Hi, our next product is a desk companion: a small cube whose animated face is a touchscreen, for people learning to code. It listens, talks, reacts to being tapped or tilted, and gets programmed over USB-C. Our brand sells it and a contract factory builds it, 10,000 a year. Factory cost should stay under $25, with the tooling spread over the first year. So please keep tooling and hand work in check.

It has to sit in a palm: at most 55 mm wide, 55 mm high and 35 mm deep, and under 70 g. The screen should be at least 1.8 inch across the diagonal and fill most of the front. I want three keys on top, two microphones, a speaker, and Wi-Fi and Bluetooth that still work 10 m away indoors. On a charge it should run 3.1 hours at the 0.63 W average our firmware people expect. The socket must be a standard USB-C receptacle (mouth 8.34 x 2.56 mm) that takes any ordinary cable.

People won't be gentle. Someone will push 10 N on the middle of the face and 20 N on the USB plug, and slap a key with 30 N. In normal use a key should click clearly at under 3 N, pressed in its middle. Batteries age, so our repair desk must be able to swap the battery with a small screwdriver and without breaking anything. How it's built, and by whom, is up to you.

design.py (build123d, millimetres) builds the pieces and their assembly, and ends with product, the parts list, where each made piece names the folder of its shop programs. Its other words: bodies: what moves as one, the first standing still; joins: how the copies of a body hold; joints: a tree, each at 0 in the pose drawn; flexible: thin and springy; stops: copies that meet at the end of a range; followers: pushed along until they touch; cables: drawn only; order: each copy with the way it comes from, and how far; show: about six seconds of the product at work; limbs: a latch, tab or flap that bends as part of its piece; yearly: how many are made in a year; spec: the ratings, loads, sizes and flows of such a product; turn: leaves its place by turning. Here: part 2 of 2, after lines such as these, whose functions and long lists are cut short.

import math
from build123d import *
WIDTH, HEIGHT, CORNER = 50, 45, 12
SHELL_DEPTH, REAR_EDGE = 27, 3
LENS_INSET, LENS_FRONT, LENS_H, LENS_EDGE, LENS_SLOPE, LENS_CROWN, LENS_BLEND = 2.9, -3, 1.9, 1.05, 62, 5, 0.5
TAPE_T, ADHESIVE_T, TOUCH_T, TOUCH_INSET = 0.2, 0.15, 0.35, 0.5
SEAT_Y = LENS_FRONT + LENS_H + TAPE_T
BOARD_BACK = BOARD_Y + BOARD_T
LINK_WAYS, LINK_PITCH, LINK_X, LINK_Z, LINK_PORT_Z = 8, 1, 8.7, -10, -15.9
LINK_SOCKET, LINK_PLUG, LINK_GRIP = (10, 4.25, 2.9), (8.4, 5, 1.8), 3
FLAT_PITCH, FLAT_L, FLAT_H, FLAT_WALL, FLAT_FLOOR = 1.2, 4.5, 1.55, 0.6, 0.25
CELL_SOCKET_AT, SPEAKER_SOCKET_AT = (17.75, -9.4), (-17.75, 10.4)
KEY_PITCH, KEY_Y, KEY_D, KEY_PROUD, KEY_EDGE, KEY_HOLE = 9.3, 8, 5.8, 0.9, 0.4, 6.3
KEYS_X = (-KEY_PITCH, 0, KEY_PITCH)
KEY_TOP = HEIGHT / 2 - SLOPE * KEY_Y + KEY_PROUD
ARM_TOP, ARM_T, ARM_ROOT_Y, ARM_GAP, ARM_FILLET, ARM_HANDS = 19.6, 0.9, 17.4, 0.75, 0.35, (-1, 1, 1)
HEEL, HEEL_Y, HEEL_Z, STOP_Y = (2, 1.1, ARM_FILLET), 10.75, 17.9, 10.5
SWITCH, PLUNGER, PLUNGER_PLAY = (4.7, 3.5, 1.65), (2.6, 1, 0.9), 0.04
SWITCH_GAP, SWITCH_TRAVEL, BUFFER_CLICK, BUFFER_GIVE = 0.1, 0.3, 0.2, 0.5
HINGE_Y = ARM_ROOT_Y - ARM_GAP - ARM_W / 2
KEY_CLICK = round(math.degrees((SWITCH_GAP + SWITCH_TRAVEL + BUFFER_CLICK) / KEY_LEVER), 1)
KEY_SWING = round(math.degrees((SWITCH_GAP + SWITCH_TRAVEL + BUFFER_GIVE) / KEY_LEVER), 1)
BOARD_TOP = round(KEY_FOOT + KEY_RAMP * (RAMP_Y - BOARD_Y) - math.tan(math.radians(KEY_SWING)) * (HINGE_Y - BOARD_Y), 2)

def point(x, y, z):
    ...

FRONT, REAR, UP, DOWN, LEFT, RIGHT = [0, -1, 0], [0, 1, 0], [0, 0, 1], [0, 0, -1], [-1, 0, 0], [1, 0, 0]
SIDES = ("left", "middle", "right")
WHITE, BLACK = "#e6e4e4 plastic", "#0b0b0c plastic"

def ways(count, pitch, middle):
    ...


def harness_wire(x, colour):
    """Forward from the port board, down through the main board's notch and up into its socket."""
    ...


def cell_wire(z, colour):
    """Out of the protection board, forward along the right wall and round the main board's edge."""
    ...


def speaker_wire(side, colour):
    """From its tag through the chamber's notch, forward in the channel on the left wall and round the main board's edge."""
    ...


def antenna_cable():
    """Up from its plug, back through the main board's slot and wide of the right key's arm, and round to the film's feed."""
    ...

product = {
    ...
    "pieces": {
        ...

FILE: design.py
        "Side socket": {"bought": "JST SH socket SM08B-SRSS-TB, 1 A", "finish": "#d8cdb0 plastic", "grams": 0.2},
        "Upright socket": {"bought": "JST SH socket BM08B-SRSS-TB, 1 A", "finish": "#d8cdb0 plastic", "grams": 0.2},
        "Harness plug": {"bought": "JST SH plug SHR-08V-S, keyed, 1 A", "finish": "white plastic", "grams": 0.1},
        "Cell socket": {"bought": "Pico-EZmate socket 78171-0003, 2 A", "finish": BLACK, "grams": 0.05},
        "Cell plug": {"bought": "Pico-EZmate plug 78172-0003, keyed, 2 A", "finish": "white plastic", "grams": 0.04},
        "Speaker socket": {"bought": "Pico-EZmate socket 78171-0002, 2.5 A", "finish": BLACK, "grams": 0.04},
        "Speaker plug": {"bought": "Pico-EZmate plug 78172-0002, keyed, 2.5 A", "finish": "white plastic", "grams": 0.03},
        "USB-C socket": {"bought": "USB Type-C receptacle, upright, 16 pins, 5 V 3 A", "finish": "steel", "grams": 0.6},
        "Speaker": {"bought": "speaker 30 x 20 x 5, 4 ohm 3 W", "finish": "steel", "grams": 6},
        "Cell": {"bought": "lithium polymer cell 3.7 V 600 mAh with protection circuit and 10k thermistor", "finish": "aluminium", "grams": 12},
        "Screw": {"bought": "TAPPING 1.4x4"},
        "Case screw": {"bought": "TAPPING 1.4x6"},
    },
    "bodies": {"body": ["Shell-1"], **{f"{side} plunger": [f"Switch plunger-{k}"] for k, side in enumerate(SIDES, 1)}},
    "joins": [
        ["Lens tape-1", "Bezel-1", "glue"], ["Lens-1", "Lens tape-1", "glue"],
        ["Optical adhesive-1", "Lens-1", "glue"], ["Touch sensor-1", "Optical adhesive-1", "glue"],
        ["Display pad-1", "Bezel-1", "glue"], ["Antenna-1", "Shell-1", "glue"],
        ["Display flex-1", "Flex socket-1", "press"],  # it slides in freely, and the socket's latch clamps it
        *[[part, "Main board-1", "solder"] for part in ("Controller-1", "Switch-1", "Switch-2", "Switch-3", "Flex socket-1", "Side socket-1", "Cell socket-1", "Speaker socket-1")],
        ["USB-C socket-1", "Port board-1", "solder"], ["Upright socket-1", "Port board-1", "solder"],
        # The plugs are held by their contacts and by friction locks
        ["Harness plug-1", "Side socket-1", "press"], ["Harness plug-2", "Upright socket-1", "press"],
        ["Cell plug-1", "Cell socket-1", "press"], ["Speaker plug-1", "Speaker socket-1", "press"], ["Antenna plug-1", "Controller-1", "press"],
        *[[f"Key buffer-{k}", "Key strip-1", "press"] for k in (1, 2, 3)],
        ["Microphone mesh-1", "Shell-1", "glue"], ["Microphone mesh-2", "Shell-1", "glue"],
        ["Microphone duct-1", "Shell-1", "press"], ["Microphone duct-2", "Shell-1", "press"],
        ["Speaker mesh-1", "Shell-1", "glue"], ["Speaker gasket-1", "Speaker mesh-1", "glue"], ["Speaker-1", "Speaker gasket-1", "glue"],
        ["Magnet pad-1", "Speaker-1", "glue"], ["Chamber gasket-1", "Chamber cover-1", "glue"],
        ["Cell pad-1", "Chamber cover-1", "glue"], ["Cell-1", "Cell pad-1", "glue"], ["Cell insulator-1", "Cell-1", "glue"],
    ],
    "joints": [{"name": f"{side} switch", "type": "slide", "on": "body", "moves": f"{side} plunger", "at": point(x, BOARD_BACK + SWITCH[2] / 2, BOARD_TOP), "axis": DOWN, "range": [0, SWITCH_TRAVEL]}
               for side, x in zip(SIDES, KEYS_X)],
    # A key clicks after 0.6 with 2.3 N. At 0.9 it stops on the board's edge and its heel, and the buffer lets no more than 9 N reach the switch.
    "limbs": [{"name": f"{side} key", "of": "Key strip-1", "box": [[x - KEY_PITCH / 2, 0, HEEL_Z - 0.1], [x + KEY_PITCH / 2, ARM_ROOT_Y - ARM_GAP / 2, KEY_TOP + 1]],
               "at": point(x, HINGE_Y, ARM_TOP - ARM_T / 2), "axis": [1, 0, 0], "range": [0, KEY_SWING], "with": [f"Key buffer-{k}"]}
              for k, (side, x) in enumerate(zip(SIDES, KEYS_X), 1)],
    "stops": [{"joint": f"{side} key", "at": KEY_SWING, "between": [f"{side} key", "Main board-1"]} for side in SIDES],
    "followers": [{"joint": f"{side} switch", "between": [f"Switch plunger-{k}", f"Key buffer-{k}"], "toward": -1} for k, side in enumerate(SIDES, 1)],
    # Rails. VBUS: 5 V from the USB-C socket through a resettable 0.75 A fuse and the 1 A harness. It feeds only the charger U2 (0.2 A, less
    # when the port sags) and the converter: 0.35 A together in use, and 0.56 A in the radio's bursts.
    # VBAT: 3.7 V from the cell, 0.17 A in use and 1.3 A at peaks, through its 2 A plug; the third wire is its thermistor.
    # VSYS: the converter's input, from VBUS through the 1 A diode D1, or from the cell through Q2.
    # 3V3: 0.45 A at peaks from the step-down converter U3. Loud sound in a radio burst takes 0.44 V off the cell's volts, so the rail
    # keeps 3.26 V at 3.7 V, and 3.06 V at 3.5 V, where the gauge switches off.
    # Speaker: class-D amplifier U4 on VBAT, strapped to 6 dB, which is 1.6 W and 0.9 A at peaks; two-wire lead.
    # Microphones: clock, data and supply from the controller, through the harness. Radio: coaxial cable to the film antenna.
    # Display, backlight (switched by Q1) and touch controller: 3V3, SPI and I2C through the flex. Accelerometer and keys: on the main board.
    # There is no motor and no stop button: a long press on the middle key puts everything to sleep, at about 0.11 mA.
    "cables": [
        *map(harness_wire, ways(LINK_WAYS, LINK_PITCH, LINK_X), ("white", "green", "black", "red", "blue", "yellow", "grey", "orange")),
        *map(cell_wire, ways(3, FLAT_PITCH, CELL_SOCKET_AT[1]), ("red", "black", "white")),
        *map(speaker_wire, (-1, 1), ("black", "red")),
        antenna_cable(),
    ],
    "order": [
        {"put": ["Shell-1"]},
        {"put": ["Speaker mesh-1", "Microphone mesh-1", "Microphone mesh-2"], "from": FRONT, "travel": 30},
        {"put": ["Microphone duct-1", "Microphone duct-2"], "from": FRONT, "travel": 30},
        {"put": ["Antenna-1"], "path": [[0, 0, -0.6], [0, -25, 0]]},
        {"group": "keys", "steps": [
            {"put": ["Key strip-1"]},
            {"put": ["Key buffer-1", "Key buffer-2", "Key buffer-3"], "from": DOWN, "travel": 10}]},
        {"put": ["@keys"], "path": [[0, 0, -3.5], [0, -25, 0]]},
        {"put": ["Screw-1", "Screw-2"], "from": FRONT, "travel": 30},
        {"group": "port", "steps": [
            {"put": ["Port board-1"]},
            {"put": ["USB-C socket-1"], "from": REAR, "travel": 10},
            {"put": ["Upright socket-1"], "from": FRONT, "travel": 10}]},
        {"put": ["@port"], "from": FRONT, "travel": 30},
        {"put": ["Screw-3", "Screw-4", "Screw-5", "Screw-6"], "from": FRONT, "travel": 30},
        *[{"put": [part], "from": FRONT, "travel": 30} for part in ("Harness plug-2", "Speaker gasket-1", "Speaker-1", "Magnet pad-1")],
        {"group": "cover", "steps": [
            {"put": ["Chamber cover-1"]},
            {"put": ["Chamber gasket-1"], "from": REAR, "travel": 10}]},
        {"put": ["@cover"], "from": FRONT, "travel": 30},
        {"put": ["Screw-7", "Screw-8"], "from": FRONT, "travel": 30},
        *[{"put": [part], "from": FRONT, "travel": 30} for part in ("Cell pad-1", "Cell-1", "Cell insulator-1")],
        {"group": "board", "steps": [
            {"put": ["Main board-1"]},
            {"put": ["Controller-1", "Flex socket-1", "Side socket-1", "Cell socket-1", "Speaker socket-1"], "from": FRONT, "travel": 10},
            *[{"put": [f"Switch-{k}", f"Switch plunger-{k}"], "from": REAR, "travel": 10} for k in (1, 2, 3)]]},
        {"put": ["@board"], "from": FRONT, "travel": 15},
        {"put": ["Harness plug-1"], "path": [[0, 0, -LINK_GRIP - 0.3], [0, -10, 0]]},
        *[{"put": [plug], "from": FRONT, "travel": 10} for plug in ("Antenna plug-1", "Speaker plug-1", "Cell plug-1")],
        {"group": "screen", "steps": [
            {"put": ["Lens-1"]},
            {"put": ["Optical adhesive-1"], "from": REAR, "travel": 10},
            {"put": ["Touch sensor-1", "Display-1", "Display flex-1"], "from": REAR, "travel": 10}]},
        {"group": "front", "steps": [
            {"put": ["Bezel-1"]},
            {"put": ["Display pad-1", "Lens tape-1"], "from": FRONT, "travel": 10},
            # The ledge is hooked under the ring, and the screen swung down onto its tape
            {"put": ["@screen"], "turn": {"at": point(LENS_INSET - WIDTH / 2, SEAT_Y - TAPE_T, 0), "axis": DOWN, "angle": 8}, "path": [[1.4, -0.2, 0], [0, -15, 0]]}]},
        # The flex is latched with the front standing upright on the shell's left rim, and its folds close as the front goes on
        {"put": ["@front"], "from": FRONT, "travel": 15},
        {"put": ["Case screw-1", "Case screw-2", "Case screw-3", "Case screw-4"], "from": REAR, "travel": 30},
    ],
    "show": [
        {"move": {"middle key": KEY_CLICK}, "seconds": 0.7}, {"light": True, "seconds": 1}, {"move": {"middle key": 0}, "seconds": 0.7},
        *[{"move": {f"{side} key": to}, "seconds": 0.8} for side in ("left", "right") for to in (KEY_CLICK, 0)],
    ],
    "spec": {"size": [WIDTH, SHELL_DEPTH - LENS_FRONT, round(KEY_TOP + HEIGHT / 2, 1)], "grams": 55,  # the mass is an estimate
             "loads": [{"on": "Lens-1", "newtons": 10, "way": REAR, "at": point(0, LENS_FRONT, 0)}, {"on": "USB-C socket-1", "newtons": 20, "way": FRONT}],
             "volts": 3.7, "watts": 0.63, "run_hours": 3.1},  # down to 3.5 V, which is 90% of the cell
}
